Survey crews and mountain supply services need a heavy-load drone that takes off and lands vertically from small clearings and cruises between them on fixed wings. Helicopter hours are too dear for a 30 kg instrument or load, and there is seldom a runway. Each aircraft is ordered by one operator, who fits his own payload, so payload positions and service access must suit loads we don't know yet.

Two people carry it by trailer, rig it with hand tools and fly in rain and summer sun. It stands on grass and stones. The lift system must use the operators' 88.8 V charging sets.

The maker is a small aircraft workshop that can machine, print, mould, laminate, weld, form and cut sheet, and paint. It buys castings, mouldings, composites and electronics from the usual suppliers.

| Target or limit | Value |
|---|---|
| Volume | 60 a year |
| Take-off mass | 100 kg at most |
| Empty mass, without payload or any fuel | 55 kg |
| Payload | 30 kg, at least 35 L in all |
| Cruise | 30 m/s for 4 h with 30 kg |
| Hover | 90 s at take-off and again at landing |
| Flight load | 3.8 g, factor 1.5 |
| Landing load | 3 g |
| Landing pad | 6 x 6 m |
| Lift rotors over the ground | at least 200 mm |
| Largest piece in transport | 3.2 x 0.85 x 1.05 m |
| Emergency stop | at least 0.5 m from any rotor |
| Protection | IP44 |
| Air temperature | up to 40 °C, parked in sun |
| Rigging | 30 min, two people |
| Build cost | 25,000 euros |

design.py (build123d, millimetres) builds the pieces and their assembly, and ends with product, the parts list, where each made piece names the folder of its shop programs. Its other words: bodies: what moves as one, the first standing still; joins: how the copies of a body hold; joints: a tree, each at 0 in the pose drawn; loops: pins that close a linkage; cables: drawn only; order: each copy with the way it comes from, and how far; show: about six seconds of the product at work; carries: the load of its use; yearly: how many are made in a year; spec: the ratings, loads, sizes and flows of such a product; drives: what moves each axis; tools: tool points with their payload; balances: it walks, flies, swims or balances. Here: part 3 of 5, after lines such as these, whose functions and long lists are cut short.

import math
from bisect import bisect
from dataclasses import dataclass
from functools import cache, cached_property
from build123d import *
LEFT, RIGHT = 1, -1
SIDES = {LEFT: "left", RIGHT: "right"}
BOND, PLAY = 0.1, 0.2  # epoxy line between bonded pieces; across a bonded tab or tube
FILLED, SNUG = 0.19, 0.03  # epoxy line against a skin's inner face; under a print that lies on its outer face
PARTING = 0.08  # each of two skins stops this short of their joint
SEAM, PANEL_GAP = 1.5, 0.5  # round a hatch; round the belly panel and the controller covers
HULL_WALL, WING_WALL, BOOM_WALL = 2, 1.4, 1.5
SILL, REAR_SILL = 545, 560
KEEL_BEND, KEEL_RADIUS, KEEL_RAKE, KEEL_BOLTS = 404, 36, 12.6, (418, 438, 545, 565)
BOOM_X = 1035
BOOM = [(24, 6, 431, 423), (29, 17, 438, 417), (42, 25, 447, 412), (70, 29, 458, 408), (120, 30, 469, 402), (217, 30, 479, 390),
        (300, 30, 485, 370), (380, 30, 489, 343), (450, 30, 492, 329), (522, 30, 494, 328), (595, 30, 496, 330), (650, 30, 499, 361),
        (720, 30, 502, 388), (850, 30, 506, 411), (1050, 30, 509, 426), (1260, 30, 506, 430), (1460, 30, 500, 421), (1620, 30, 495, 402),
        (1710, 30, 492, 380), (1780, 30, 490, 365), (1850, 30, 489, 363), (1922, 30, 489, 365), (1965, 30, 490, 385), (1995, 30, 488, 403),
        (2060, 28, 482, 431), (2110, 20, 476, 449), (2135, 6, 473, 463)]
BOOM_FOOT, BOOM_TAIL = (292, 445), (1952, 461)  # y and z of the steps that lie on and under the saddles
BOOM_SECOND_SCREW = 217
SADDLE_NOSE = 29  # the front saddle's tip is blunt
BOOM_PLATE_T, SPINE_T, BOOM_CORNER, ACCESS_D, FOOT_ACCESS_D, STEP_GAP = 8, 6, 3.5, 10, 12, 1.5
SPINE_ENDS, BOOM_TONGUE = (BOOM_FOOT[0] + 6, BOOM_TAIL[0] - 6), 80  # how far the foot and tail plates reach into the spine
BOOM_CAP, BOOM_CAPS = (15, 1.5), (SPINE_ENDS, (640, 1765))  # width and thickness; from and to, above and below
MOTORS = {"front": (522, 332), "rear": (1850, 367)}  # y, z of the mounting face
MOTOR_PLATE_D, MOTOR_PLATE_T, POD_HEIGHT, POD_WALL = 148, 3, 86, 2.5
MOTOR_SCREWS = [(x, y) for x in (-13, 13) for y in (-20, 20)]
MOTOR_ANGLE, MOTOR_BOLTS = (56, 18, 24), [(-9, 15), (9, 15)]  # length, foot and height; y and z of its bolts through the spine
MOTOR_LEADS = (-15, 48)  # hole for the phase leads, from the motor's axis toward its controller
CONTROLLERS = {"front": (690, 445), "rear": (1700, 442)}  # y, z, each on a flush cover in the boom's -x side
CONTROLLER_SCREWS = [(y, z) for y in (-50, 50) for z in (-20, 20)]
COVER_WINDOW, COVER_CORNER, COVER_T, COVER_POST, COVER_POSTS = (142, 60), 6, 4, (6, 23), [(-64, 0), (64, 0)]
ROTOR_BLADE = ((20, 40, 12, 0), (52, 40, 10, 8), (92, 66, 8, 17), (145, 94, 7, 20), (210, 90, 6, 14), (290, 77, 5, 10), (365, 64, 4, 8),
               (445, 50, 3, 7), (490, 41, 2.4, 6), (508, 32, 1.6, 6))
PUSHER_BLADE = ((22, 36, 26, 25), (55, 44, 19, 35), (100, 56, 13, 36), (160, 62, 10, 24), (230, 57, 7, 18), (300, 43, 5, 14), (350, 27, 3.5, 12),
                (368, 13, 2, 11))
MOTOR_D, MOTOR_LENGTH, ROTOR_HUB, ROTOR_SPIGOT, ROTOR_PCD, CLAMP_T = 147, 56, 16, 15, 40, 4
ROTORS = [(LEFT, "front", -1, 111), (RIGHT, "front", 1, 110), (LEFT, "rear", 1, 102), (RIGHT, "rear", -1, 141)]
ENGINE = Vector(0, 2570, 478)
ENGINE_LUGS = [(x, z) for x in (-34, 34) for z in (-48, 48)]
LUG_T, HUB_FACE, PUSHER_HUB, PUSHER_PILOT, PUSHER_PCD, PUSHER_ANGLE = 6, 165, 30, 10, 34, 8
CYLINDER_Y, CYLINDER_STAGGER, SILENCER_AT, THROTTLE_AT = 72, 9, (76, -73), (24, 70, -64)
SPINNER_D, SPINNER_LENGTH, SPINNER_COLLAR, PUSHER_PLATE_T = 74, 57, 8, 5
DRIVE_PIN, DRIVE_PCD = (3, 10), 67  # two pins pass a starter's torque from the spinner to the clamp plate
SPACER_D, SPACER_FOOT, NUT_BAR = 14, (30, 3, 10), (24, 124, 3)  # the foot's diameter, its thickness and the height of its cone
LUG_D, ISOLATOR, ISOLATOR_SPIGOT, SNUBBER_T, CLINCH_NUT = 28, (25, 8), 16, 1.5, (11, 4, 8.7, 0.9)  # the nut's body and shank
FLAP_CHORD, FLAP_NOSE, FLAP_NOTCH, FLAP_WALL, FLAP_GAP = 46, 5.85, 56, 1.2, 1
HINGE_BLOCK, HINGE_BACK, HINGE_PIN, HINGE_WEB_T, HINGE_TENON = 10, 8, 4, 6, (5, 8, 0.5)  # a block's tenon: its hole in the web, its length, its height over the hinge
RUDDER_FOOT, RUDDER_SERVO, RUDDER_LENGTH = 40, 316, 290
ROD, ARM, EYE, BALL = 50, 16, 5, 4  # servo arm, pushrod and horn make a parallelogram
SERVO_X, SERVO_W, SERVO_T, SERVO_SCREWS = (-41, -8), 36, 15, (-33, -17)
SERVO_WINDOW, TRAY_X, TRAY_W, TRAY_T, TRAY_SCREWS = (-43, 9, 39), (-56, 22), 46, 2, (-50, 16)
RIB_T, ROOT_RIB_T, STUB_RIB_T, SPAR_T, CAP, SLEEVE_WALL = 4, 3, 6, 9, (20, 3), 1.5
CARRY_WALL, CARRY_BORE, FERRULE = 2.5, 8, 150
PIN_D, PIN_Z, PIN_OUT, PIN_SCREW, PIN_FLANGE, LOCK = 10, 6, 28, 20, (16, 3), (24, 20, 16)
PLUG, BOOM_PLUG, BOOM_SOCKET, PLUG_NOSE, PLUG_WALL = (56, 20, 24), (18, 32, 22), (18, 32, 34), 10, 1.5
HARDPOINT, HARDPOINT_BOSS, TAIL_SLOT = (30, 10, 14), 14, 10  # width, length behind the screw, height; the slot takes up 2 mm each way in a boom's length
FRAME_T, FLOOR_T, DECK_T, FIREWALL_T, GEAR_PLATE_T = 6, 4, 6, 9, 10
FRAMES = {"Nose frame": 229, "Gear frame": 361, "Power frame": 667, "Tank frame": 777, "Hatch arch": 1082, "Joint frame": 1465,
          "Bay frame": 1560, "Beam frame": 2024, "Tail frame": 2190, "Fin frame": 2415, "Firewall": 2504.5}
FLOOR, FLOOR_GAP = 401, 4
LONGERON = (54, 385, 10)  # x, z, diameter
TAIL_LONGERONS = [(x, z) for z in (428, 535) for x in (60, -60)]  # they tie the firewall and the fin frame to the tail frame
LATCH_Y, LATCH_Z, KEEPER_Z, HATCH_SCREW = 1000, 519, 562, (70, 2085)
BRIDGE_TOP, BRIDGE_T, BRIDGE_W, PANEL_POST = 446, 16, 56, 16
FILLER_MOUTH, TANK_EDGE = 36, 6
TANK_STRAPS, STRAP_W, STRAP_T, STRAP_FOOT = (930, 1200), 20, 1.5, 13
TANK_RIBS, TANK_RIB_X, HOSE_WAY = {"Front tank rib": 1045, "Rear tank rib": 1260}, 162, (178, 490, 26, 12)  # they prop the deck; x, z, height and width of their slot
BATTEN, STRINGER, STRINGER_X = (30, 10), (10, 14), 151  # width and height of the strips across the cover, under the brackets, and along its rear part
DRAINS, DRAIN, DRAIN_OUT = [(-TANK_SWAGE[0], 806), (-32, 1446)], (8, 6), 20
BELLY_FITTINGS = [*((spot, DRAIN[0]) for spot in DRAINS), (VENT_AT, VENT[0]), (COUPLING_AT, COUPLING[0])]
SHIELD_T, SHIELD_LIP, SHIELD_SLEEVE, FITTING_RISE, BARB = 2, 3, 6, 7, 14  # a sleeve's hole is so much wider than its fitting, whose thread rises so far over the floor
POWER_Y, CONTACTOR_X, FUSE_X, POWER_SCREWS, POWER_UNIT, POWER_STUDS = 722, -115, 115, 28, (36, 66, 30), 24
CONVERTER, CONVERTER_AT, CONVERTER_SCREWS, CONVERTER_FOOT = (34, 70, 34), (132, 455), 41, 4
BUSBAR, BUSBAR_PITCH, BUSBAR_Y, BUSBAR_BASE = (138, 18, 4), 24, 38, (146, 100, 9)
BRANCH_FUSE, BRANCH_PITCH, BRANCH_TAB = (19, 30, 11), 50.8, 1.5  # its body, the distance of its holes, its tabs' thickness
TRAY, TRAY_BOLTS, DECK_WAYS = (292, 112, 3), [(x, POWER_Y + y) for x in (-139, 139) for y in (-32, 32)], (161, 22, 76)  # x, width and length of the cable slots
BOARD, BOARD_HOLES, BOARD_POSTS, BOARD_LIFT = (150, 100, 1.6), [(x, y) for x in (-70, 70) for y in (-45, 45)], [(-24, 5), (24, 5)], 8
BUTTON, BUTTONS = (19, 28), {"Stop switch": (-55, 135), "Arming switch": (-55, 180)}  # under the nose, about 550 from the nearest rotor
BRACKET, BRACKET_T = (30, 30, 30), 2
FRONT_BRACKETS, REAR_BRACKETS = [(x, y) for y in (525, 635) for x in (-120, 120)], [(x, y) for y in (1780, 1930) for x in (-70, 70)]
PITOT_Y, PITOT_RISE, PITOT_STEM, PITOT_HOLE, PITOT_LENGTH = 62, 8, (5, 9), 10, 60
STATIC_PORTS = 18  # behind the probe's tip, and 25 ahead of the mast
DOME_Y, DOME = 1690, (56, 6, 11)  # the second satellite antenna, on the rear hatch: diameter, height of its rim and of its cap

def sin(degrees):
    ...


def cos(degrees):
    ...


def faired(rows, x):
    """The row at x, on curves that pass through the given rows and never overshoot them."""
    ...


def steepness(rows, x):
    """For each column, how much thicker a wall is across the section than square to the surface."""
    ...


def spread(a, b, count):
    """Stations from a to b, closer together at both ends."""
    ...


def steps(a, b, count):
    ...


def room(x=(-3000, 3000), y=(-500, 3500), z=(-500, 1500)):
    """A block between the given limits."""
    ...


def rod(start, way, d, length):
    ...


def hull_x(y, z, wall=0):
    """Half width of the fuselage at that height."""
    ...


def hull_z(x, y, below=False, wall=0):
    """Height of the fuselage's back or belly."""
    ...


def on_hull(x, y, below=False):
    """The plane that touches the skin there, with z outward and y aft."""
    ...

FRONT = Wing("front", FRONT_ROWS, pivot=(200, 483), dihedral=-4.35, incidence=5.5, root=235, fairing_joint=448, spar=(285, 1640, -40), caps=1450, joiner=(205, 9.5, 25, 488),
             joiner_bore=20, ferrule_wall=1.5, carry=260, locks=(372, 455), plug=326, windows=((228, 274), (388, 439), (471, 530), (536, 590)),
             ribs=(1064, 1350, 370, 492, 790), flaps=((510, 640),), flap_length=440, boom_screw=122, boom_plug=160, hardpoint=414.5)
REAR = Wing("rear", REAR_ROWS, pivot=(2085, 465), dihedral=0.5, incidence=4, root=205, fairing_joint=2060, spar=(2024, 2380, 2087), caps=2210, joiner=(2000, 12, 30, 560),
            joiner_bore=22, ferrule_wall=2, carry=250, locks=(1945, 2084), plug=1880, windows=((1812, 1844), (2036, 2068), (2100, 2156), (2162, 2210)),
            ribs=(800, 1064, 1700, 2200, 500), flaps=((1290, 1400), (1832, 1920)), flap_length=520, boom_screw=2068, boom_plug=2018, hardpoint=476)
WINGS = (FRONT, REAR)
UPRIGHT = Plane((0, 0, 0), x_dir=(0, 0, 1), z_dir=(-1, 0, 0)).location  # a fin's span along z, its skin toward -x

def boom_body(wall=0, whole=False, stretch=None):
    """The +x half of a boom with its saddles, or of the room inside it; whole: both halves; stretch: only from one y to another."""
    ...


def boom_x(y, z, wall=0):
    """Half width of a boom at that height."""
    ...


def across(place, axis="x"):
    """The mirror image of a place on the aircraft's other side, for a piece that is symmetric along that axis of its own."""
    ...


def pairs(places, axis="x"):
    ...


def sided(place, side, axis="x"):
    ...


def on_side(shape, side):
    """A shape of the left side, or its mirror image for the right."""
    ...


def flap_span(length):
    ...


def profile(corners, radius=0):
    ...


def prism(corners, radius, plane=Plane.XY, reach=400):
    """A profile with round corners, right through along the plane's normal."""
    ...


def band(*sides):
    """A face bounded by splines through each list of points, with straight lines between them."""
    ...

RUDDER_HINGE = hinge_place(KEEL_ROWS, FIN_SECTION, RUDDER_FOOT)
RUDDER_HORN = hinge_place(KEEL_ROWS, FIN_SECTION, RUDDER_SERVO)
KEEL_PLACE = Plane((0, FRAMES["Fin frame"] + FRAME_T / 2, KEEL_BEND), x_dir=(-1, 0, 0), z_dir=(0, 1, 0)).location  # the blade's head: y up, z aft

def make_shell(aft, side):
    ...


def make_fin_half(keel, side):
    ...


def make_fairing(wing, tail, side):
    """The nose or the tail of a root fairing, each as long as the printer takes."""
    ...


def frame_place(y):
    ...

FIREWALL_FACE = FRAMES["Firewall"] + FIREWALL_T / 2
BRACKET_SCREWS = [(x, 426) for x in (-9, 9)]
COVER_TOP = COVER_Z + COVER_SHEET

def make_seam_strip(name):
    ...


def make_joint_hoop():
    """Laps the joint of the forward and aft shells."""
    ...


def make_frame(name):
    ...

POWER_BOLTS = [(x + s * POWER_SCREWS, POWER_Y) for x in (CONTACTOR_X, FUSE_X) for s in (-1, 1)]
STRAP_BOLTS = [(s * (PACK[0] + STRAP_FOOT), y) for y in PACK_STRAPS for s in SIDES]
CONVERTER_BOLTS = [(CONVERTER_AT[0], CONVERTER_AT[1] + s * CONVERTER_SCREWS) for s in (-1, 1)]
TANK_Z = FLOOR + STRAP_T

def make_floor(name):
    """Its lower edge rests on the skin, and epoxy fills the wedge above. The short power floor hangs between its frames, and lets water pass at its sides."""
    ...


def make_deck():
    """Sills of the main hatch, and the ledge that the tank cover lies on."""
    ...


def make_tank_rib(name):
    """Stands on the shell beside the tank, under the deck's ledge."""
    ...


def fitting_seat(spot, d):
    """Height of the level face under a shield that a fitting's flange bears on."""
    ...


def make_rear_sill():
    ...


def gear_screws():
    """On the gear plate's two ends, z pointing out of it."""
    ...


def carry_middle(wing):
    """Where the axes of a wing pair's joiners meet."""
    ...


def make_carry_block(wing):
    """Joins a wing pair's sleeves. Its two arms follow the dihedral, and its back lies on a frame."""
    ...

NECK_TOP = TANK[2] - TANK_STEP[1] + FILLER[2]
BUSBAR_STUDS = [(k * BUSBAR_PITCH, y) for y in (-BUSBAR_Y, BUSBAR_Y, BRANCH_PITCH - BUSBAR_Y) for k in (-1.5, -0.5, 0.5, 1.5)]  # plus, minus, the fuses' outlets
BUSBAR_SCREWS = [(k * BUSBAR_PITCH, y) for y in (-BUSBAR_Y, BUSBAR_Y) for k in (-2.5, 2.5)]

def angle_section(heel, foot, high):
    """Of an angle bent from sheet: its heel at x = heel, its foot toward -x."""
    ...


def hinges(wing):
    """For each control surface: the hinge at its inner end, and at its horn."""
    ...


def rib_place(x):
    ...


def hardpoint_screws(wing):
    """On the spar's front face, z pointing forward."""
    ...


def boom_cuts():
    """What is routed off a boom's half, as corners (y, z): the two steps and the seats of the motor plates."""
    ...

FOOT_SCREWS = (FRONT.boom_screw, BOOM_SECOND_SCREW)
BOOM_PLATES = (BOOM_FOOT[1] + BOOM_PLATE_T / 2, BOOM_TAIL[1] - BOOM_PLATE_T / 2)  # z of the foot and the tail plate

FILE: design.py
def motor_access():
    """Holes in the back of a boom's +x half, over the motor screws."""
    return [(x, y0 + y, faired(BOOM, y0)[1]) for y0, _ in MOTORS.values() for x, y in MOTOR_SCREWS if x > 0]


@cache
def boom_half():
    with BuildPart() as half:
        add(boom_body() & room(x=(PARTING, 100)))
        add(boom_body(BOOM_WALL), mode=Mode.SUBTRACT)
        add([*(prism(corners, BOOM_CORNER, Plane.YZ) for corners in boom_cuts()),
             *(rod((0, y, BOOM_FOOT[1] + 10), (0, 0, 1), FOOT_ACCESS_D, 50) for y in FOOT_SCREWS),
             *(rod((x, y, z + 5), (0, 0, -1), ACCESS_D, 20) for x, y, z in motor_access())], mode=Mode.SUBTRACT)
    return half.part


def cover_windows():
    """Corners (y, z) of the controllers' windows."""
    length, high = COVER_WINDOW
    return [[(y + a * length / 2, z + b * high / 2) for a, b in ((-1, -1), (1, -1), (1, 1), (-1, 1))] for y, z in CONTROLLERS.values()]


def make_controller_cover():
    """Carries a controller and is its heat sink. A take-off or landing of 90 s warms both by 35 K, and they cool in cruise"""
    with BuildPart() as cover:
        with BuildSketch():
            RectangleRounded(COVER_WINDOW[0] - 2 * PANEL_GAP, COVER_WINDOW[1] - 2 * PANEL_GAP, COVER_CORNER - PANEL_GAP)
        extrude(amount=COVER_T / 2, both=True)
        with Locations(*[(x, y, COVER_T / 2) for x, y in CONTROLLER_SCREWS + COVER_POSTS]):
            CounterSinkHole(1.7, 3.4, counter_sink_angle=90)
    return cover.part


def make_boom_half(side):
    with BuildPart() as half:
        add(boom_half())
        if side == RIGHT:
            add([prism(corners, COVER_CORNER, Plane.YZ) for corners in cover_windows()], mode=Mode.SUBTRACT)
            mirror(about=Plane.YZ, mode=Mode.REPLACE)
    return half.part


def spine_tabs(y):
    return [y - 58, y + 58]


@cache
def boom_inside(x):
    """Rows (y, z) inside a boom's back and inside its underside, x beside the seam."""
    curves = [edge.geom_adaptor() for edge in (boom_body(BOOM_WALL) & Face.make_rect(6000, 2000, Plane.YZ.offset(x))).edges()]
    points = sorted({curve.Value(u).Coord()[1:] for curve in curves for u in steps(curve.FirstParameter(), curve.LastParameter(), 2000)})
    return [[(y, z) for y, z in points if (z > sum(faired(BOOM, y)[1:]) / 2) == back] for back in (True, False)]


def boom_line(k, x, start, end, depth):
    """Points (y, z) at a depth inside a boom's back (0) or underside (1), x beside the seam."""
    return [(y, faired(boom_inside(x)[k], y)[0] + (1 if k else -1) * depth * steepness(BOOM, y)[k + 1]) for y in steps(start, end, math.ceil((end - start) / 10))]


def make_boom_cap(k):
    """A straight strip, sprung to the line of the boom's back or underside."""
    outer, inner = (boom_line(k, BOOM_CAP[0] / 2, *BOOM_CAPS[k], depth) for depth in (BOND, BOND + BOOM_CAP[1]))
    with BuildPart() as cap:
        with BuildSketch():
            add(band(outer, inner[::-1]))
        extrude(amount=BOOM_CAP[0] / 2, both=True)
    return cap.part

def make_spine():
    """The web between a boom's caps. The motors are bolted to it, and it passes their thrust to the foot and tail plates"""
    top, under = (boom_line(k, BOOM_CAP[0] / 2, *ends, BOOM_CAP[1] + 1.5 * BOND) for k, ends in enumerate(BOOM_CAPS))
    (front, _), (rear, _), reach = *MOTORS.values(), MOTOR_PLATE_D / 2
    ahead, behind = (boom_line(1, SPINE_T / 2, *ends, FILLED) for ends in ((SPINE_ENDS[0], front + reach), (rear - reach, SPINE_ENDS[1])))
    with BuildPart() as spine:
        with BuildSketch():
            add(band(top, behind[::-1], under[::-1], ahead[::-1]))
            for y, z in MOTORS.values():
                with Locations((y, z + MOTOR_PLATE_T)):
                    Rectangle(MOTOR_PLATE_D + 2, 40, align=(Align.CENTER, Align.MAX), mode=Mode.SUBTRACT)
                    with Locations(*MOTOR_BOLTS):
                        Circle(2.25, mode=Mode.SUBTRACT)
                with Locations(*[(s, z + MOTOR_PLATE_T) for s in spine_tabs(y)]):
                    Rectangle(16, MOTOR_PLATE_T - 0.5, align=(Align.CENTER, Align.MAX))
            for y in (440, front, 690, *range(810, 1600, 85), 1700):
                _, high, low = faired(BOOM, y)
                low += 24 * (y == front)
                with Locations((y, round((high + low) / 2))):
                    RectangleRounded(56, round(high - low) - 40, 14, mode=Mode.SUBTRACT)
            with Locations(*zip(SPINE_ENDS, BOOM_PLATES)):
                Rectangle(2 * BOOM_TONGUE + 1, BOOM_PLATE_T + PLAY, mode=Mode.SUBTRACT)
            with Locations(*[(y0 + y, z0 + z) for y0, z0 in CONTROLLERS.values() for y, z in COVER_POSTS]):
                Circle(1.7, mode=Mode.SUBTRACT)
        extrude(amount=SPINE_T / 2, both=True)
    return spine.part


def make_motor_angle():
    """Lies on the motor plate under two motor screws, and is bolted through the spine to its twin"""
    length, foot, high = MOTOR_ANGLE
    with BuildPart() as angle:
        with BuildSketch(Plane.XZ):
            add(angle_section(-SPINE_T / 2, foot, high))
        extrude(amount=length / 2, both=True)
        add([*(rod((x, y, -1), (0, 0, 1), 5.5, 5) for x, y in MOTOR_SCREWS), *(rod((0, y, z), (-1, 0, 0), 4.5, foot) for y, z in MOTOR_BOLTS)], mode=Mode.SUBTRACT)
    return angle.part


def make_motor_plate():
    with BuildPart() as plate:
        with BuildSketch():
            Circle(MOTOR_PLATE_D / 2)
            with Locations(*MOTOR_SCREWS):
                Circle(2.75, mode=Mode.SUBTRACT)
            with Locations(*[(0, y) for y in spine_tabs(0)]):
                Rectangle(SPINE_T + 2 * PLAY, 16 + PLAY, mode=Mode.SUBTRACT)
            with Locations(*[(MOTOR_LEADS[0], s * MOTOR_LEADS[1]) for s in SIDES]):
                SlotOverall(26, 12, rotation=90, mode=Mode.SUBTRACT)
            with Locations((-47, 0), (47, 0)):
                SlotOverall(76, 32, rotation=90, mode=Mode.SUBTRACT)
        extrude(amount=MOTOR_PLATE_T / 2, both=True)
    return plate.part


def make_pod_cheek():
    """One side of the dome over a motor, up to the boom's flat side."""
    with BuildPart() as cheek:
        with BuildSketch(Plane.XZ):
            Ellipse(MOTOR_PLATE_D / 2, POD_HEIGHT)
            Ellipse(MOTOR_PLATE_D / 2 - POD_WALL, POD_HEIGHT - POD_WALL, mode=Mode.SUBTRACT)
            add(profile([(10, 0), (100, 0), (100, 100), (10, 100)]), mode=Mode.INTERSECT)
        revolve(axis=Axis.Z, revolution_arc=180)
        add(room(y=(faired(BOOM, MOTORS["front"][0])[0] + SNUG, 100)), mode=Mode.INTERSECT)
    return cheek.part


def make_boom_plate(wing):
    """The plate bonded in a boom's foot or tail, with a tongue in the spine's slot"""
    front = wing is FRONT
    start, end, z = (104, BOOM_FOOT[0] - 5, BOOM_FOOT[1] + BOOM_PLATE_T) if front else (BOOM_TAIL[0] + 5, 2082, BOOM_TAIL[1] - BOOM_PLATE_T)
    edge = [(min(boom_x(y, h, BOOM_WALL + BOND) for h in (z, BOOM_FOOT[1] if front else BOOM_TAIL[1])), y) for y in steps(start, end, 8)]
    root, tip = (end, SPINE_ENDS[0] + BOOM_TONGUE) if front else (start, SPINE_ENDS[1] - BOOM_TONGUE)
    with BuildPart() as plate:
        with BuildSketch():
            add(band(edge, [(-x, y) for x, y in edge[::-1]]))
            add(profile([(-24, root), (24, root), (6, tip), (-6, tip)][::1 if front else -1]))
            with Locations(*[(0, y) for y in (FOOT_SCREWS if front else (wing.boom_screw,))]):
                Circle(3.3 if front else 3, mode=Mode.SUBTRACT)
            with Locations((0, wing.boom_plug)):
                RectangleRounded(BOOM_PLUG[0] + PLAY, BOOM_PLUG[1] + PLAY, 3, mode=Mode.SUBTRACT)
            with Locations((0, root + (-34 if front else 22))):
                SlotOverall(42 if front else 30, 18, rotation=90, mode=Mode.SUBTRACT)
        extrude(amount=BOOM_PLATE_T / 2, both=True)
    return plate.part


@cache
def left_saddle(wing):
    """The boom's shape carried on to the wing's skin."""
    front, onto = wing is FRONT, Pos(-BOOM_X, 0, 0) * wing.place
    step = boom_cuts()[0 if front else 1]
    with BuildPart() as saddle:
        add(boom_body(whole=True))
        add(prism([(y + (-STEP_GAP if front else STEP_GAP), z) for y, z in step], BOOM_CORNER + 1, Plane.YZ), mode=Mode.INTERSECT)
        add(Pos(-BOOM_X, 0, 0) * wing.under_saddle(), mode=Mode.SUBTRACT)
        if front:
            add(room(y=(SADDLE_NOSE, 400)), mode=Mode.INTERSECT)
            tail = [tuple((onto * Pos(x, faired(wing.rows, x)[1] + 1, 0)).position)[:2] for x in (900, 1200)]
            add(prism([*tail, (150, -100), (-150, -100)], 0, reach=600) & onto * room(z=(-100, 1)), mode=Mode.SUBTRACT)
            add([rod((0, wing.boom_screw, 400), (0, 0, 1), HARDPOINT_BOSS + 2 * PLAY, 50), rod((0, BOOM_SECOND_SCREW, BOOM_FOOT[1]), (0, 0, -1), 7, 14)], mode=Mode.SUBTRACT)
            pockets = [room((-26, 26), ends, (z, 500)) for *ends, z in ((181, BOOM_SECOND_SCREW - 9, 400), (BOOM_SECOND_SCREW + 9, 250, 400), (249, 287, 300))]
            add([pocket & boom_body(3, whole=True, stretch=(170, 300)) for pocket in pockets] + [rod((0, 283, 300), (0, 0, 1), 4, 100)], mode=Mode.SUBTRACT)
        else:
            add(prism([(x * (HARDPOINT_BOSS / 2 + PLAY), y) for x, y in ((-1, wing.boom_screw - 8), (1, wing.boom_screw - 8), (1, 2200), (-1, 2200))], 7, reach=600), mode=Mode.SUBTRACT)
            add(room(y=(wing.boom_screw + 30, 2300)), mode=Mode.SUBTRACT)
        with BuildSketch(Plane((0, wing.boom_plug, 400))):
            RectangleRounded(BOOM_SOCKET[0] + PLAY, BOOM_SOCKET[1] + PLAY, 3)
        extrude(amount=80, mode=Mode.SUBTRACT)
    return saddle.part


def make_saddle(wing, side):
    with BuildPart() as saddle:
        add(left_saddle(wing))
        if side == RIGHT:
            mirror(about=Plane.YZ, mode=Mode.REPLACE)
    return saddle.part


# ---------------------------------------------------------------- hubs and engine mount

def circle_of(count, pcd):
    return [(pcd / 2 * cos(360 * k / count), pcd / 2 * sin(360 * k / count)) for k in range(count)]


def make_clamp_plate(d, thickness, bore, count, pcd, pins=()):
    with BuildPart() as plate:
        with BuildSketch():
            Circle(d / 2)
            Circle(bore / 2 + 0.15, mode=Mode.SUBTRACT)
            with PolarLocations(pcd / 2, count):
                Circle(2.75, mode=Mode.SUBTRACT)
            for spot in pins:
                with Locations(spot):
                    Circle((DRIVE_PIN[0] + BOND) / 2, mode=Mode.SUBTRACT)
        extrude(amount=thickness / 2, both=True)
    return plate.part


def make_rotor_plate():
    return make_clamp_plate(54, CLAMP_T, ROTOR_SPIGOT, 4, ROTOR_PCD)


def make_pusher_plate():
    return make_clamp_plate(SPINNER_D, PUSHER_PLATE_T, PUSHER_PILOT, 6, PUSHER_PCD, circle_of(2, DRIVE_PCD))


SPINNER_ARC, SPINNER_TIP, SPINNER_SEAT, SPINNER_HEAD = 110, 5.5, 51, 9  # the seat of its screw, and the bore for the head
SPINNER_HOLLOW = [(30, 0), (30, 13), (23, 29), (11, 45)]  # radius, height


def make_spinner():
    """A centre screw holds it on two drive pins, so that a starter pressed on it turns the engine and cannot undo it."""
    r, head, roof = SPINNER_D / 2, SPINNER_HEAD / 2, SPINNER_HOLLOW[-1][1]
    with BuildPart() as spinner:
        with BuildSketch(Plane.XZ):
            with BuildLine():
                Polyline((SPINNER_TIP, SPINNER_LENGTH), (head, SPINNER_LENGTH), (head, SPINNER_SEAT), (2.65, SPINNER_SEAT), (2.65, roof), *SPINNER_HOLLOW[::-1],
                         (r, 0), (r, SPINNER_COLLAR))
                RadiusArc((r, SPINNER_COLLAR), (SPINNER_TIP, SPINNER_LENGTH), -SPINNER_ARC)
            make_face()
        revolve(axis=Axis.Z)
        add([rod((x, y, 0), (0, 0, 1), DRIVE_PIN[0] + PLAY, DRIVE_PIN[1] - 3) for x, y in circle_of(2, DRIVE_PCD)], mode=Mode.SUBTRACT)
    return spinner.part


SPACER_LENGTH = ENGINE.Y - FIREWALL_FACE - ISOLATOR[1] - SNUBBER_T


def make_engine_spacer():
    """Its foot spreads the load over the plywood."""
    foot, thick, cone = SPACER_FOOT
    with BuildPart() as spacer:
        with BuildSketch(Plane.XZ):
            Polygon((0, 0), (foot / 2, 0), (foot / 2, thick), (SPACER_D / 2, thick + cone), (SPACER_D / 2, SPACER_LENGTH), (0, SPACER_LENGTH), align=None)
        revolve(axis=Axis.Z)
        chamfer([face.outer_wire().edge() for face in spacer.faces().filter_by(Plane.XY)], 0.5)
        Hole(3.3)
    return spacer.part


def make_nut_bar():
    with BuildPart() as bar:
        with BuildSketch():
            RectangleRounded(*NUT_BAR[:2], 6)
            with Locations(*[(0, z) for _, z in ENGINE_LUGS[:2]]):
                Circle(CLINCH_NUT[2] / 2, mode=Mode.SUBTRACT)
        extrude(amount=NUT_BAR[2] / 2, both=True)
    return bar.part


THROTTLE = Pos(ENGINE + Vector(THROTTLE_AT))


def make_throttle_bracket():
    """A shelf on the firewall for the throttle servo"""
    x, y, z = THROTTLE.position + Vector(0, -ROD, -FLAP_NOSE)
    with BuildPart() as bracket:
        add(room((-17, 17), (FIREWALL_FACE, y + SERVO_W / 2), (z - TRAY_T, z)))
        add(room((-17, 17), (FIREWALL_FACE, FIREWALL_FACE + 3), (z, z + 26)))
        with BuildSketch(Plane.YZ.offset(-17), Plane.YZ.offset(15)):
            Polygon((FIREWALL_FACE, z), (y - SERVO_W / 2 - 2, z), (y - SERVO_W / 2 - 2, z + 3), (FIREWALL_FACE, z + 26), align=None)
        extrude(amount=2)
        add([rod((u, FIREWALL_FACE - 1, h), (0, 1, 0), 3.2, 5) for u, h in BRACKET_SCREWS], mode=Mode.SUBTRACT)
        add([rod((x + u, y, z + 1), (0, 0, -1), 2.8, 5) for u in SERVO_SCREWS], mode=Mode.SUBTRACT)
    return bracket.part


# ---------------------------------------------------------------- bought parts

STANDING = (Align.CENTER, Align.CENTER, Align.MIN)
HEADS = {"ISO4762": {2.5: (4.5, 2.5), 3: (5.5, 3), 4: (7, 4), 5: (8.5, 5), 6: (10, 6)}, "ISO7380": {3: (5.7, 1.65), 4: (7.6, 2.2), 5: (9.5, 2.75)},
         "ISO7045": {2.5: (5, 2.1)}, "TAPPING": {2.2: (4.2, 1.8), 2.9: (5.5, 2.4)}}


def make_screw(kind, d, length):
    head, high = HEADS[kind][d]
    with BuildPart() as screw:
        Cylinder(head / 2, high, align=STANDING)
        chamfer(screw.edges().sort_by(Axis.Z)[-1], high * (0.1 if kind == "ISO4762" else 0.5))
        Cylinder(d / 2, length, align=(Align.CENTER, Align.CENTER, Align.MAX))
        chamfer(screw.edges().sort_by(Axis.Z)[0], d * (0.4 if kind == "TAPPING" else 0.1))
        with BuildSketch(Plane.XY.offset(high)):
            RegularPolygon(d * (0.4 if kind == "ISO4762" else 0.28), 6, major_radius=False)
        extrude(amount=-0.55 * high, mode=Mode.SUBTRACT)
    return screw.part


def make_countersunk_screw(d, length):
    """ISO 10642; z = 0 is the top of its head."""
    with BuildPart() as screw:
        Cone(d / 2, 1.12 * d, 0.62 * d, align=(Align.CENTER, Align.CENTER, Align.MAX))
        Cylinder(d / 2, length, align=(Align.CENTER, Align.CENTER, Align.MAX))
        chamfer(screw.edges().sort_by(Axis.Z)[0], d / 10)
        with BuildSketch():
            RegularPolygon(d / 3, 6, major_radius=False)
        extrude(amount=-0.37 * d, mode=Mode.SUBTRACT)
    return screw.part


def make_lock_nut(d):
    flats, hexagon, high = {4: (7, 3.2, 5), 5: (8, 4.7, 6)}[d]
    with BuildPart() as nut:
        with BuildSketch():
            RegularPolygon(flats / 2, 6, major_radius=False)
        extrude(amount=hexagon)
        Cylinder(0.46 * flats, high, align=STANDING)
        Hole(d / 2)
    return nut.part


def make_hexagon(d, flats, high, shank=0):
    """A plain nut, or with a shank a hexagon bolt."""
    with BuildPart() as piece:
        with BuildSketch():
            RegularPolygon(flats / 2, 6, major_radius=False)
        extrude(amount=high)
        Cylinder(d / 2, shank, align=(Align.CENTER, Align.CENTER, Align.MAX)) if shank else Hole(d / 2)
    return piece.part


def make_sunk_nut(d, body, high, shank, depth):
    """A clinch nut or a tee nut, without its teeth: the body on z = 0, and the shank below."""
    with BuildPart() as nut:
        Cylinder(body / 2, high, align=STANDING)
        Cylinder(shank / 2, depth, align=(Align.CENTER, Align.CENTER, Align.MAX))
        Hole(d / 2)
    return nut.part


WASHERS = {4: (9, 4.3, 0.8), 5: (10, 5.3, 1), 6: (12, 6.4, 1.6)}
SPRING_WASHER = (14, 6.4, 1.5)


def make_tube(d, bore, length, down=False):
    """Tubes, washers, inserts and round plugs."""
    with BuildPart() as tube:
        with BuildSketch():
            Circle(d / 2)
            if bore:
                Circle(bore / 2, mode=Mode.SUBTRACT)
        extrude(amount=-length if down else length)
    return tube.part


def make_dowel(d, length):
    with BuildPart() as dowel:
        Cylinder(d / 2, length, align=STANDING)
        chamfer(dowel.edges().filter_by(GeomType.CIRCLE), d / 10)
    return dowel.part


def make_case(size, corner=3):
    """Packs and boxed electronics."""
    with BuildPart() as case:
        with BuildSketch():
            RectangleRounded(*size[:2], corner + 2)
        extrude(amount=size[2])
        fillet([e for face in case.faces().filter_by(Plane.XY) for e in face.edges()], corner)
    return case.part


def make_loop_strap(width, high, corner):
    with BuildPart() as strap:
        with BuildSketch(Plane.XZ):
            with Locations((0, high / 2)):
                RectangleRounded(width + 2 * STRAP_T, high + 2 * STRAP_T, corner + STRAP_T)
                RectangleRounded(width, high, corner, mode=Mode.SUBTRACT)
        extrude(amount=STRAP_W / 2, both=True)
    return strap.part


def make_eyelet_strap(width, high, hole):
    """It goes over its load, and is screwed down on both sides."""
    with BuildPart() as strap:
        with BuildSketch(Plane.XZ):
            RectangleRounded(width + 2 * STRAP_T, 2 * (high + STRAP_T), 3 + STRAP_T)
            Rectangle(width + 2 * (STRAP_FOOT + 8), 2 * STRAP_T)
            RectangleRounded(width, 2 * high, 3, mode=Mode.SUBTRACT)
            Rectangle(2 * width, 2 * high, align=(Align.CENTER, Align.MAX), mode=Mode.SUBTRACT)
        extrude(amount=STRAP_W / 2, both=True)
        add([rod((s * (width / 2 + STRAP_FOOT), 0, 0), (0, 0, 1), hole, STRAP_T) for s in SIDES], mode=Mode.SUBTRACT)
    return strap.part


def make_pad(size):
    with BuildPart() as pad:
        Box(*size)
    return pad.part


MOTOR_SHAFT, MOTOR_BEARING, MOTOR_BEARINGS = 17, (35, 10), (-13, -36)  # two 6003, and z of their lower faces
STATOR_D, STATOR_Z, STATOR_T, SLOTS = 131, -32, 20, 36


def make_motor_base():
    """Base, bearing tube and stator of a lift motor, which hangs under z = 0."""
    with BuildPart() as base:
        with BuildSketch():
            Circle(MOTOR_D / 2)
            with PolarLocations(51, 6):
                SlotOverall(36, 24, rotation=90, mode=Mode.SUBTRACT)
            with Locations(*[(MOTOR_LEADS[0], s * MOTOR_LEADS[1]) for s in SIDES]):
                SlotOverall(32, 14, rotation=90)
        extrude(amount=-5)
        Cylinder(30, 9, align=(Align.CENTER, Align.CENTER, Align.MAX))
        Cylinder(21, -MOTOR_BEARINGS[1], align=(Align.CENTER, Align.CENTER, Align.MAX))
        with BuildSketch(Plane.XY.offset(STATOR_Z)):
            Circle(49)
            Circle(44, mode=Mode.SUBTRACT)
            with PolarLocations(32, 6, start_angle=30):
                Rectangle(26, 5)
            with PolarLocations(STATOR_D / 2 - 9, SLOTS):
                Rectangle(17.6, 4)
        extrude(amount=STATOR_T)
        Hole(MOTOR_SHAFT / 2 + 6)
        with Locations((0, 0, 0)):
            Hole(MOTOR_BEARING[0] / 2, -MOTOR_BEARINGS[0])
        add(rod((0, 0, MOTOR_BEARINGS[1]), (0, 0, 1), *MOTOR_BEARING), mode=Mode.SUBTRACT)
        with Locations(*MOTOR_SCREWS):
            Hole(2.5, 9)
    return base.part


def make_motor_winding():
    with BuildPart() as winding:
        with BuildSketch(Plane.XY.offset(STATOR_Z - 3)):
            Circle(STATOR_D / 2 - 2)
            Circle(50, mode=Mode.SUBTRACT)
        extrude(amount=STATOR_T + 6)
        with BuildSketch(Plane.XY.offset(STATOR_Z)):
            with PolarLocations(STATOR_D / 2 - 9, SLOTS):
                Rectangle(17.6, 4)
        extrude(amount=STATOR_T, mode=Mode.SUBTRACT)
    return winding.part


def make_motor_bell():
    """Magnet ring, bell, shaft and rotor seat."""
    r, shaft, spigot, seat = MOTOR_D / 2, MOTOR_SHAFT / 2 - 0.03, ROTOR_SPIGOT / 2, -MOTOR_LENGTH
    with BuildPart() as bell:
        with BuildSketch(Plane.XZ):
            Polygon((0, -2), (shaft, -2), (shaft, -37), (11, -37), (11, -43), (30, -43), (r - 4, -38), (r - 4, -6), (r, -6), (r, -41), (27, -47), (27, seat),
                    (spigot, seat), (spigot, seat - ROTOR_HUB - CLAMP_T + 1), (spigot - 1, seat - ROTOR_HUB - CLAMP_T), (0, seat - ROTOR_HUB - CLAMP_T), align=None)
        revolve(axis=Axis.Z)
        with BuildSketch(Plane.XY.offset(STATOR_Z)):
            with PolarLocations(STATOR_D / 2 + 2.5, 42):
                Rectangle(3.6, 8)
        extrude(amount=STATOR_T)
        with BuildSketch(Plane.XY.offset(-50)):
            with PolarLocations(49, 6):
                Circle(14)
        extrude(amount=14, mode=Mode.SUBTRACT)
        add([rod((x, y, seat), (0, 0, 1), 5, 12) for x, y in circle_of(4, ROTOR_PCD)], mode=Mode.SUBTRACT)
    return bell.part


@cache
def make_propeller(rows, hub_d, hub_t, bore, count, pcd, sense):
    """Two blades that pull toward +z; sense 1 turns anticlockwise seen from there."""
    def section(r):
        chord, thick, angle = faired(rows, r)
        camber = 0.45 * (1 - min(1, 2 * thick / chord))
        spot = lambda s, t: (r, sense * ((y := chord * (0.42 - s)) * cos(angle) - t * thick * sin(angle)), y * sin(angle) + t * thick * cos(angle))
        return Wire([Edge.make_bezier(spot(0, 0), spot(0.1, 0.85 * face + camber), spot(0.6, 0.45 * face + camber), spot(1, 0)) for face in (1, -1)])
    blade = Solid.make_loft([section(r) for r in spread(rows[0][0], rows[-1][0], 12)])
    with BuildPart() as propeller:
        Cylinder(hub_d / 2, hub_t)
        add([blade, Rot(0, 0, 180) * blade])
        add([rod((0, 0, s * hub_t / 2), (0, 0, s), max(hub_d, SPINNER_D) + 2, 10) for s in SIDES], mode=Mode.SUBTRACT)
        with BuildSketch():
            Circle(bore / 2 + 0.05)
            with PolarLocations(pcd / 2, count):
                Circle(2.75)
        extrude(amount=hub_t, both=True, mode=Mode.SUBTRACT)
    return propeller.part


def make_rotor(sense):
    rotor = make_propeller(ROTOR_BLADE, 56, ROTOR_HUB, ROTOR_SPIGOT, 4, ROTOR_PCD, 1)
    return rotor if sense > 0 else rotor.mirror(Plane.XZ)


def make_pusher():
    return make_propeller(PUSHER_BLADE, 62, PUSHER_HUB, PUSHER_PILOT, 6, PUSHER_PCD, -1)


CONTROLLER = (116, 56, 22)


def make_controller():
    """Its cooling face is z = 0, with four M3 holes there."""
    with BuildPart() as case:
        with BuildSketch():
            RectangleRounded(*CONTROLLER[:2], 4)
        extrude(amount=CONTROLLER[2])
        add([rod((y, z, 0), (0, 0, 1), 3, 8) for y, z in CONTROLLER_SCREWS], mode=Mode.SUBTRACT)
    return case.part


def cylinder_y(side):
    return CYLINDER_Y + side * CYLINDER_STAGGER


@cache
def engine_cylinder():
    """The left cylinder along x: foot with its screws, finned barrel and head, spark plug and exhaust port."""
    def fins(stations, *size):
        with BuildSketch() as outline:
            RectangleRounded(*size)
        return [Solid.extrude(Plane.YZ.offset(x) * outline.face(), (2, 0, 0)) for x in stations]

    def head_fin(z):
        with BuildSketch() as outline:
            Ellipse(23 - abs(z) / 3, 38 - abs(z) / 3)
            split(bisect_by=Plane.YZ)
        return Solid.extrude(Pos(115, 0, z - 1) * outline.face(), (0, 0, 2))
    with BuildPart() as cylinder:
        with BuildSketch(Plane.YZ.offset(36)):
            RectangleRounded(66, 62, 7)
        extrude(amount=8)
        add([rod((44, y, z), (1, 0, 0), 8, 4) for y in (-26, 26) for z in (-24, 24)])
        add([rod((44, 0, 0), (1, 0, 0), 50, 76), rod((119, 0, 0), (1, 0, 0), 14, 23), room((56, 76), (-16, 16), (-36, -20))])
        add([*fins(range(53, 76, 6), 62, 58, 16), *fins(range(79, 120, 7), 80, 80, 24), *(head_fin(z) for z in (-27, -18, -9, 9, 18, 27))])
    return cylinder.part


def make_crankcase():
    """The engine's fixed part, y aft from its mount. It has one cylinder a side."""
    with BuildPart() as engine:
        with BuildSketch(Plane.XZ):
            RectangleRounded(64, 64, 10)
            for x, z in ENGINE_LUGS:
                SlotCenterPoint((0.75 * x, 0.75 * z), (x, z), 18)
            with Locations(*ENGINE_LUGS):
                Circle(LUG_D / 2)
                Circle(ISOLATOR_SPIGOT / 2, mode=Mode.SUBTRACT)
        extrude(amount=-LUG_T)
        with BuildSketch(Plane.XZ.offset(-LUG_T)):
            Circle(29)
        extrude(amount=-20)
        with BuildSketch(Plane.XZ.offset(-26)):
            RectangleRounded(72, 68, 9)
        extrude(amount=-92)
        add(Solid.make_cone(30, 21, 32, Plane((0, 118, 0), z_dir=(0, 1, 0))))
        add(room((-7, 7), (128, 148), (15, 31)))  # timing sensor
        x, y, z = THROTTLE_AT
        add([room((-17, 17), (y - 18, y + 18), (z - 8, -34)), Solid.make_cone(12, 16, 12, Plane((0, y, z - 8), z_dir=(0, 0, -1)))])  # carburettor
        add([rod((0, 20, 0), (0, 1, 0), 20.1, 140), rod((-12, y, z), (1, 0, 0), 5.1, 30)], mode=Mode.SUBTRACT)
        add([Pos(0, cylinder_y(side), 0) * on_side(engine_cylinder(), side) for side in SIDES])
    return engine.part


PILOT_END = PUSHER_HUB + PUSHER_PLATE_T + 4


def make_crankshaft():
    """z runs aft from the propeller's seat."""
    with BuildPart() as shaft:
        with BuildSketch(Plane.XZ):
            Polygon((0, 21 - HUB_FACE), (10, 21 - HUB_FACE), (10, -14), (24, -14), (24, 0), (5, 0), (5, PILOT_END - 1), (4, PILOT_END), (0, PILOT_END), align=None)
        revolve(axis=Axis.Z)
        with PolarLocations(PUSHER_PCD / 2, 6):
            Hole(2.5, 13)
        with Locations((0, 0, PILOT_END)):
            Hole(2.5, 16)
    return shaft.part


def make_silencer(side):
    x, z = SILENCER_AT
    with BuildPart() as can:
        add(rod((side * x, 18, z), (0, 1, 0), 62, 118))
        fillet(can.edges().filter_by(GeomType.CIRCLE), 3)
        add(room(sorted((side * 56, side * 76)), (cylinder_y(side) - 16, cylinder_y(side) + 16), (z, -36)))
        add(rod((side * x, 40, z), (0, 0, -1), 22, 52))
        add(rod((side * x, 40, z - 52), (0, 0, 1), 19, 30), mode=Mode.SUBTRACT)
    return can.part


def make_plug_cap():
    """z along the spark plug, its lead leaving toward -y."""
    with BuildPart() as cap:
        Cylinder(7, 22, align=STANDING)
        fillet(cap.edges().sort_by(Axis.Z)[-1], 2)
        add(rod((0, 0, 14), (0, -1, 0), 11, 28))
    return cap.part


def make_arm(shaft_d, shaft_length):
    """A servo's output or the throttle's shaft, with its arm hanging toward -z."""
    with BuildPart() as arm:
        with BuildSketch(Plane.YZ.offset(-EYE / 2)):
            Circle(4.5)
            with Locations((0, -ARM / 2)):
                SlotCenterToCenter(ARM, 6, rotation=90)
            with Locations((0, -ARM)):
                Circle(1.25, mode=Mode.SUBTRACT)
        extrude(amount=-3)
        add(rod((-EYE / 2 - 3, 0, 0), (-1, 0, 0), shaft_d, shaft_length))
    return arm.part


def make_servo():
    """Its shaft is the x axis; two M2.5 holes are in its underside."""
    with BuildPart() as case:
        with Locations((sum(SERVO_X) / 2, 0, 0)):
            Box(SERVO_X[1] - SERVO_X[0], SERVO_W, SERVO_T)
        fillet(case.edges().filter_by(Axis.Z), 2)
        add(rod((SERVO_X[1], 0, 0), (-1, 0, 0), 6.1, 8), mode=Mode.SUBTRACT)
        add([rod((u, 0, -SERVO_T / 2), (0, 0, 1), 2.5, 4) for u in SERVO_SCREWS], mode=Mode.SUBTRACT)
    return case.part


def make_pushrod():
    with BuildPart() as link:
        with BuildSketch(Plane.YZ):
            with Locations((0, 0), (ROD, 0)):
                Circle(3.5)
        extrude(amount=EYE / 2 - 0.1, both=True)
        add([rod((0, 2, 0), (0, 1, 0), 2.5, ROD - 4), rod((0, 2, 0), (0, 1, 0), 4.4, 12), rod((0, ROD - 2, 0), (0, -1, 0), 4.4, 12)])
        add([rod((-5, y, 0), (1, 0, 0), BALL + 0.1, 10) for y in (0, ROD)], mode=Mode.SUBTRACT)
    return link.part


def make_horn():
    """Round the hinge's axis; its foot is bonded under the control surface."""
    with BuildPart() as horn:
        with BuildSketch(Plane.YZ):
            Polygon((0, -FLAP_NOSE), (20, -FLAP_NOSE), (2.5, -ARM - 1.6), (-3, -ARM), align=None)
            with Locations((0, -ARM)):
                Circle(3)
                Circle(1.25, mode=Mode.SUBTRACT)
        extrude(amount=1.5, both=True)
        add(room((-6, 6), (0, 22), (-FLAP_NOSE - 1.2, -FLAP_NOSE)))
    return horn.part


def make_isolator():
    """Half of a mount, as it is squeezed when the steel sleeves in the two halves meet."""
    with BuildPart() as rubber:
        Cylinder(ISOLATOR[0] / 2, ISOLATOR[1], align=STANDING)
        Cylinder((ISOLATOR_SPIGOT - BOND) / 2, LUG_T / 2, align=(Align.CENTER, Align.CENTER, Align.MAX))
        Hole(3.2)
    return rubber.part


def make_connector(size, plug):
    """Either half of a blind-mate connector; its face is z = 0. The plug's nose enters the socket, and a cut corner keys it."""
    wall = PLUG_WALL + 2 * PLAY * plug
    a, b = size[0] / 2 - wall, size[1] / 2 - wall
    with BuildPart() as half:
        with BuildSketch():
            RectangleRounded(*size[:2], 3)
        extrude(amount=size[2])
        with BuildSketch():
            add(profile([(-a, -b), (a, -b), (a, b), (4 - a, b), (-a, b - 4)] if plug else [(-a, b), (-a, 4 - b), (4 - a, -b), (a, -b), (a, b)], 1))
        extrude(amount=-PLUG_NOSE if plug else PLUG_NOSE + 0.5, mode=Mode.ADD if plug else Mode.SUBTRACT)
    return half.part


def make_branch_fuse():
    """Its tabs lie on z = 0."""
    with BuildPart() as fuse:
        with BuildSketch():
            RectangleRounded(BRANCH_FUSE[0] - 3, BRANCH_PITCH + 17, 3)
            with GridLocations(0, BRANCH_PITCH, 1, 2):
                Circle(3.3, mode=Mode.SUBTRACT)
        extrude(amount=BRANCH_TAB)
        with Locations((0, 0, BRANCH_TAB / 2)):
            Box(*BRANCH_FUSE)
    return fuse.part


def make_power_unit():
    """The solid-state contactor or the fuse holder: a box with two feet and two studs."""
    with BuildPart() as unit:
        with BuildSketch():
            SlotCenterToCenter(2 * POWER_SCREWS, 14)
            with GridLocations(2 * POWER_SCREWS, 0, 2, 1):
                Circle(2.25, mode=Mode.SUBTRACT)
        extrude(amount=4)
        Box(*POWER_UNIT, align=STANDING)
        with Locations((0, 0, POWER_UNIT[2])), GridLocations(0, 2 * POWER_STUDS, 1, 2):
            Cylinder(4, 10, align=STANDING)
    return unit.part


def make_converter():
    """A finned case with two feet."""
    width, length, high = CONVERTER
    with BuildPart() as case:
        with BuildSketch():
            SlotCenterToCenter(2 * CONVERTER_SCREWS, 14, rotation=90)
            with GridLocations(0, 2 * CONVERTER_SCREWS, 1, 2):
                Circle(2.25, mode=Mode.SUBTRACT)
        extrude(amount=CONVERTER_FOOT)
        Box(*CONVERTER, align=STANDING)
        with Locations((0, 0, high)), GridLocations(6.4, 0, 5, 1):
            Box(4.4, length, 16, align=(Align.CENTER, Align.CENTER, Align.MAX), mode=Mode.SUBTRACT)
    return case.part


def fitting_stem(spot, d):
    return FLOOR + FITTING_RISE - fitting_seat(spot, d)


def make_fitting(spot, d, bore, standpipe=0):
    """The vent or the fuel coupling: a flange under z = 0, a threaded stem and a hose barb."""
    with BuildPart() as fitting:
        with BuildSketch():
            RegularPolygon(d / 2 + 2.5, 6, major_radius=False)
        extrude(amount=-3)
        Cylinder(d / 2, fitting_stem(spot, d), align=STANDING)
        add(rod((0, 0, -standpipe), (0, 0, 1), bore + 2, standpipe + fitting_stem(spot, d) + BARB))
        Hole(bore / 2)
    return fitting.part


def drain_length(spot):
    return FLOOR - fitting_seat(spot, DRAIN[0]) + DRAIN_OUT


def make_dome():
    d, rim, cap = DOME
    with BuildPart() as dome:
        with BuildSketch(Plane.XZ):
            with Locations((0, rim)):
                Ellipse(d / 2, cap)
            Rectangle(d, rim, align=(Align.CENTER, Align.MIN))
            Rectangle(d, d, align=(Align.MIN, Align.MIN), mode=Mode.INTERSECT)
        revolve(axis=Axis.Z)
    return dome.part


def make_bush(d, bore, length):
    """A flange on z = 0, and a stem below."""
    with BuildPart() as bush:
        Cylinder(d / 2 + 2, 1.5, align=STANDING)
        Cylinder(d / 2, length, align=(Align.CENTER, Align.CENTER, Align.MAX))
        Hole(bore / 2)
    return bush.part


def make_button():
    """A flush push button; its bezel lies on z = 0."""
    d, length = BUTTON
    with BuildPart() as button:
        Cylinder(d / 2 + 1.5, 1.8, align=STANDING)
        chamfer(button.edges().sort_by(Axis.Z)[-1], 1)
        Cylinder(d / 2 - 2.5, 2.4, align=STANDING)
        Cylinder(d / 2, length, align=(Align.CENTER, Align.CENTER, Align.MAX))
    return button.part


PITOT_BARBS, PITOT_FOOT = (-2.3, 2.3), 20  # y of the two hose barbs, and how far they end under the tube


def make_pitot_tube():
    """An L-shaped probe. z = 0 is the axis of its tube. The tip's bore leads to the front barb; four static ports open into a jacket round it, which leads to the rear barb."""
    (front, rear), tip = PITOT_BARBS, PITOT_STEM[1] / 2 - PITOT_LENGTH
    ports = tip + STATIC_PORTS
    with BuildPart() as probe:
        with BuildSketch():
            SlotOverall(PITOT_STEM[1], PITOT_STEM[0], rotation=90)
        extrude(amount=8 - PITOT_FOOT)
        add(rod((0, tip, 0), (0, 1, 0), PITOT_STEM[0] - BOND, PITOT_LENGTH))
        chamfer(probe.edges().sort_by(Axis.Y)[0], 1)
        add([rod((0, y, 0), (0, 0, -1), 2.5, PITOT_FOOT) for y in PITOT_BARBS])
        add(rod((0, ports - 1, 0), (0, 1, 0), 3.8, rear - ports + 2), mode=Mode.SUBTRACT)
        add([rod((0, ports - 2, 0), (0, 1, 0), 2.4, front - ports + 3.5), rod((0, front, 0), (0, 0, -1), 2.2, 4)])
        add([rod((0, front, 0), (0, -1, 0), 1.6, PITOT_LENGTH), *(rod((0, y, 0.5), (0, 0, -1), 1.5, 30) for y in PITOT_BARBS)], mode=Mode.SUBTRACT)
        add([rod((1.4 * x, ports, 1.4 * z), (x, 0, z), 0.8, 2) for x, z in circle_of(4, 2)], mode=Mode.SUBTRACT)
    return probe.part


FEED_BARB, FILL_BARB, VENT_BARB, BARB_REACH = (1, 0, 5), (-1, 8, 8), (-1, -10, 5), 38  # side, y and diameter; from the cap's axis


def make_filler_cap():
    """An expanding bung that stays shut, with the feed's barb on its left and those for filling and the vent on its right; z = 0 lies on the neck."""
    with BuildPart() as cap:
        Cylinder(FILLER_MOUTH / 2 + 7, 12, align=STANDING)
        fillet(cap.edges().sort_by(Axis.Z)[-1], 2)
        Cylinder(FILLER_MOUTH / 2 + BOND, 10, align=(Align.CENTER, Align.CENTER, Align.MAX))
        add([rod((0, y, 5.5), (side, 0, 0), d, BARB_REACH) for side, y, d in (FEED_BARB, FILL_BARB, VENT_BARB)])
    return cap.part


def make_antenna():
    with BuildPart() as whip:
        add([rod((0, 0, 0), (0, 0, 1), 12, 24), rod((0, 0, 24), (0, 0, 1), 9, 126), rod((0, 0, 0), (0, 0, -1), 6.3, 10)])
        fillet(whip.edges().sort_by(Axis.Z)[-1], 4)
    return whip.part


def latch_place(z):
    at = lambda y, height: Vector(hull_x(y, height), y, height)
    down, aft = at(LATCH_Y, z - 1) - at(LATCH_Y, z + 1), at(LATCH_Y + 1, z) - at(LATCH_Y - 1, z)
    return Plane(at(LATCH_Y, z), x_dir=down, z_dir=down.cross(aft)).offset(BOND).location


def make_keeper():
    with BuildPart() as keeper:
        Box(18, 12, 2, align=STANDING)
        with Locations((3, 0, 2)):
            Box(6, 10, 7, align=STANDING)
    return keeper.part


def make_latch():
    """An over-centre draw latch, x pointing down the fuselage's side; its loop lies over the keeper."""
    bar = (latch_place(LATCH_Z).inverse() * latch_place(KEEPER_Z) * Pos(-1.3, 0, 5.5)).position
    with BuildPart() as latch:
        Box(40, 20, 3, align=STANDING)
        with Locations((2, 0, 3)):
            Box(42, 15, 7, align=STANDING)
        fillet(latch.edges().group_by(Axis.Z)[-1], 2)
        for s in SIDES:
            pivot, corner = Vector(0, 8 * s, 6.5), Vector(bar.X, 8 * s, bar.Z)
            add(rod(pivot, corner - pivot, 2.2, (corner - pivot).length))
        add(rod((bar.X, -9.5, bar.Z), (0, 1, 0), 2.5, 19))
    return latch.part


# ---------------------------------------------------------------- places

FLIP = Rot(180, 0, 0)
SERVO_RISE = SERVO_T / 2 - FLAP_NOSE
SERVO_Y = -math.sqrt(ROD ** 2 - SERVO_RISE ** 2)
SERVO_SHAFT = Pos(0, SERVO_Y, SERVO_RISE)


@dataclass(frozen=True, eq=False)
class Control:
    """A servo with its linkage, and the surface or throttle that it works. Its places are those of the left side."""
    name: str
    side: int
    horn: Location
    travel: float
    hinge: Location = None
    length: int = 0

    def at(self, local, axis="x"):
        return sided(self.horn * local, self.side, axis)

    def along_hinge(self, x, turn=Location()):
        return sided(self.hinge * Pos(x, 0, 0) * turn, self.side)

CONTROLS = [*(Control(f"{SIDES[side]} {name}", side, wing.place * horn, 20, wing.place * hinge, wing.flap_length)
              for wing, names in ((FRONT, ("elevator",)), (REAR, ("inner aileron", "outer aileron")))
              for name, (hinge, horn) in zip(names, hinges(wing)) for side in SIDES),
            Control("rudder", LEFT, UPRIGHT * RUDDER_HORN, 25, UPRIGHT * RUDDER_HINGE, RUDDER_LENGTH),
            Control("throttle", LEFT, THROTTLE, 37.5)]
SURFACES = CONTROLS[:-1]
ROD_ENDS = [c.at(shaft * Pos(EYE / 2, 0, -ARM) * Rot(0, 90, 0)) for c in CONTROLS for shaft in (SERVO_SHAFT, Location())]

ROOT_LOCKS = [wing.place * rib_place(wing.root) * Pos(y, PIN_Z, 0) for wing in WINGS for y in wing.locks]
ROOT_PLUGS = [wing.place * rib_place(wing.root) * Pos(wing.plug, PIN_Z + 4, 0) for wing in WINGS]
BOOM_PLUGS = [Pos(BOOM_X, FRONT.boom_plug, BOOM_FOOT[1]), Pos(BOOM_X, REAR.boom_plug, BOOM_TAIL[1]) * FLIP]  # z into the boom
BOOMS = [Pos(side * BOOM_X, 0, 0) for side in SIDES]
MOTOR_PLACES = [Pos(side * BOOM_X, *MOTORS[motor]) for side, motor, _, _ in ROTORS]
ROTOR_PLACES = [place * Rot(0, 0, rotor[3]) for place, rotor in zip(MOTOR_PLACES, ROTORS)]
COVER_X = -SPINE_T / 2 - COVER_POST[1]
CONTROLLER_PLACES = [Pos(side * BOOM_X, 0, 0) * rib_place(COVER_X) * Pos(*CONTROLLERS[motor], 0) for side, motor, _, _ in ROTORS]
FLOOR_SEATS = [Pos(*spot, FLOOR + foot) for spots, foot in ((POWER_BOLTS, 4), (REAR_BRACKETS + FRONT_BRACKETS, BRACKET_T), (STRAP_BOLTS, STRAP_T),
                                                                  (CONVERTER_BOLTS, CONVERTER_FOOT)) for spot in spots]
GEAR_SEATS = [Pos(0, 0, BRIDGE_TOP + GEAR_PLATE_T / 2) * place * Pos(0, 0, FRAME_T) for place in gear_screws()]
KEEL_SEATS = [KEEL_PLACE * Pos(0, z - KEEL_BEND, -FRAME_T) * FLIP for z in KEEL_BOLTS]  # on the fin frame's front face
ANGLE_SEATS = [place * Pos(SPINE_T / 2 + BRACKET_T, y, MOTOR_PLATE_T + z) * Rot(0, 90, 0) for place in MOTOR_PLACES for y, z in MOTOR_BOLTS]
HARDPOINT_SEATS = pairs([screw for wing in WINGS for screw in hardpoint_screws(wing)])
TAIL_SEATS = [boom * Pos(0, REAR.boom_screw, REAR.hardpoint + HARDPOINT[2]) for boom in BOOMS]
BUTTON_PLACES = [on_hull(*spot, below=True).location for spot in BUTTONS.values()]
VENT_PLACE, COUPLING_PLACE = (Pos(*spot, fitting_seat(spot, d)) for spot, d in BELLY_FITTINGS[2:])
BATTEN_TOP = COVER_TOP + BATTEN[1]
ROTOR_UNDER = -MOTOR_LENGTH - ROTOR_HUB
HUB = Plane(ENGINE + Vector(0, HUB_FACE, 0), x_dir=(cos(PUSHER_ANGLE), 0, sin(PUSHER_ANGLE)), z_dir=(0, 1, 0)).location
LUGS = [Pos(x, FIREWALL_FACE, ENGINE.Z + z) * Rot(-90, 0, 0) for x, z in ENGINE_LUGS]  # z aft
LUG_SIDES = [lug * Pos(0, 0, ENGINE.Y - FIREWALL_FACE) * side for lug in LUGS for side in (Pos(0, 0, LUG_T), FLIP)]  # z out of the engine's lug, behind and ahead
IGNITION_PLACE = Pos(0, FIREWALL_FACE, ENGINE.Z) * Rot(-90, 0, 0)
BUS_TOP = FLOOR + BUSBAR_BASE[2] + BUSBAR[2]
BUSBAR_HOLES = [Pos(x, POWER_Y + y, FLOOR + BUSBAR_BASE[2]) for x, y in BUSBAR_SCREWS]
STUD_SEATS = [Pos(x, POWER_Y + y, BUS_TOP + BRANCH_TAB * (y != BUSBAR_Y)) for x, y in BUSBAR_STUDS]  # under the nuts' washers
BOARD_SCREWS = [Pos(x, POWER_Y + y, SILL + BOARD_LIFT) for x, y in BOARD_HOLES]
TRAY_TOP, FILLER_TOP = SILL + TRAY[2], TANK_Z + NECK_TOP
FILTER = (16, 44)  # diameter, length
FILTER_AT = (HOSE_WAY[0], 880, SILL - DECK_T - FILTER[0] / 2)
PITOT = Pos(0, PITOT_Y, hull_z(0, PITOT_Y) + PITOT_RISE)
RECEIVER, DAMPER_T = (44, 56, 14), 6
PLUG_CAPS = [Plane(ENGINE + Vector(side * 142, cylinder_y(side), 0), x_dir=(0, 0, -side), z_dir=(side, 0, 0)).location for side in SIDES]


def joiner_place(wing, x):
    return wing.place * rib_place(x) * Pos(*wing.joiner[:2], 0)


def make_sleeve(wing):
    return make_tube(wing.joiner[2] + 2 * SLEEVE_WALL, wing.joiner[2] + 0.1, wing.root - CARRY_BORE)


def make_joiner(wing):
    return make_tube(wing.joiner[2], wing.joiner_bore + BOND, wing.joiner[3] - CARRY_BORE - 2)


def make_ferrule(wing):
    return make_tube(wing.joiner_bore, wing.joiner_bore - 2 * wing.ferrule_wall, FERRULE)


def flap_spars(controls):
    return [c.along_hinge(HINGE_BLOCK + FLAP_GAP, Rot(0, 90, 0)) for c in controls]


def hinge_ends(inset):
    """At both ends of each control surface, with z pointing into it."""
    return [c.along_hinge(x, Rot(0, turn, 0)) for c in SURFACES for x, turn in ((inset, 90), (flap_span(c.length) - inset, -90))]


def placed(piece, places):
    return [place * piece for place in places]


if __name__ == "__main__":
    front_post, tail_post = (FRAMES[name] - FRAME_T / 2 for name in ("Power frame", "Tail frame"))
    assembly = Compound(children=[
        Location() * make_shell(False, LEFT),  # Left forward shell-1
        Location() * make_shell(False, RIGHT),  # Right forward shell-1
        Location() * make_shell(True, LEFT),  # Left aft shell-1
        Location() * make_shell(True, RIGHT),  # Right aft shell-1
        Location() * make_fin_half(False, LEFT),  # Left fin half-1
        Location() * make_fin_half(False, RIGHT),  # Right fin half-1
        Location() * make_fin_half(True, LEFT),  # Left keel half-1
        Location() * make_fin_half(True, RIGHT),  # Right keel half-1
        FRONT.place * make_fairing(FRONT, False, LEFT),  # Left front fairing nose-1
        FRONT.place * make_fairing(FRONT, True, LEFT),  # Left front fairing tail-1
        across(FRONT.place) * make_fairing(FRONT, False, RIGHT),  # Right front fairing nose-1
        across(FRONT.place) * make_fairing(FRONT, True, RIGHT),  # Right front fairing tail-1
        REAR.place * make_fairing(REAR, False, LEFT),  # Left rear fairing nose-1
        REAR.place * make_fairing(REAR, True, LEFT),  # Left rear fairing tail-1
        across(REAR.place) * make_fairing(REAR, False, RIGHT),  # Right rear fairing nose-1
        across(REAR.place) * make_fairing(REAR, True, RIGHT),  # Right rear fairing tail-1
        frame_place(FRAMES["Nose frame"]) * make_frame("Nose frame"),  # Nose frame-1
        frame_place(FRAMES["Gear frame"]) * make_frame("Gear frame"),  # Gear frame-1
        frame_place(FRAMES["Power frame"]) * make_frame("Power frame"),  # Power frame-1
        frame_place(FRAMES["Tank frame"]) * make_frame("Tank frame"),  # Tank frame-1
        frame_place(FRAMES["Hatch arch"]) * make_frame("Hatch arch"),  # Hatch arch-1
        frame_place(FRAMES["Joint frame"]) * make_frame("Joint frame"),  # Joint frame-1
        frame_place(FRAMES["Bay frame"]) * make_frame("Bay frame"),  # Bay frame-1
        frame_place(FRAMES["Beam frame"]) * make_frame("Beam frame"),  # Beam frame-1
        frame_place(FRAMES["Tail frame"]) * make_frame("Tail frame"),  # Tail frame-1
        frame_place(FRAMES["Fin frame"]) * make_frame("Fin frame"),  # Fin frame-1
        frame_place(FRAMES["Firewall"]) * make_frame("Firewall"),  # Firewall-1
        Pos(0, 0, FLOOR - FLOOR_T / 2) * make_floor("Front floor"),  # Front floor-1
        Pos(0, 0, FLOOR - FLOOR_T / 2) * make_floor("Power floor"),  # Power floor-1
        Pos(0, 0, FLOOR - FLOOR_T / 2) * make_floor("Tank floor"),  # Tank floor-1
        Pos(0, 0, FLOOR - FLOOR_T / 2) * make_floor("Rear floor"),  # Rear floor-1
        Pos(0, 0, SILL - DECK_T / 2) * make_deck(),  # Deck-1
        *placed(make_tank_rib("Front tank rib"), pairs([frame_place(TANK_RIBS["Front tank rib"])], "z")),  # Front tank rib
        *placed(make_tank_rib("Rear tank rib"), pairs([frame_place(TANK_RIBS["Rear tank rib"])], "z")),  # Rear tank rib
        Pos(0, 0, REAR_SILL - DECK_T / 2) * make_rear_sill(),  # Rear sill-1
        *placed(make_tube(LONGERON[2], 8, FRAMES["Tail frame"] + FRAME_T / 2 - front_post), pairs([Pos(LONGERON[0], front_post, LONGERON[1]) * Rot(-90, 0, 0)])),  # Longeron
        *placed(make_tube(LONGERON[2], 8, FIREWALL_FACE - tail_post), [Pos(x, tail_post, z) * Rot(-90, 0, 0) for x, z in TAIL_LONGERONS]),  # Tail longeron
        Location() * make_joint_hoop(),  # Joint hoop-1
        Location() * make_seam_strip("Nose strip"),  # Nose strip-1
        Location() * make_seam_strip("Front keel strip"),  # Front keel strip-1
        Location() * make_seam_strip("Rear keel strip"),  # Rear keel strip-1
        Location() * make_seam_strip("Back strip"),  # Back strip-1
        Location() * make_seam_strip("Tail strip"),  # Tail strip-1
        Pos(carry_middle(FRONT)) * make_carry_block(FRONT),  # Front carry block-1
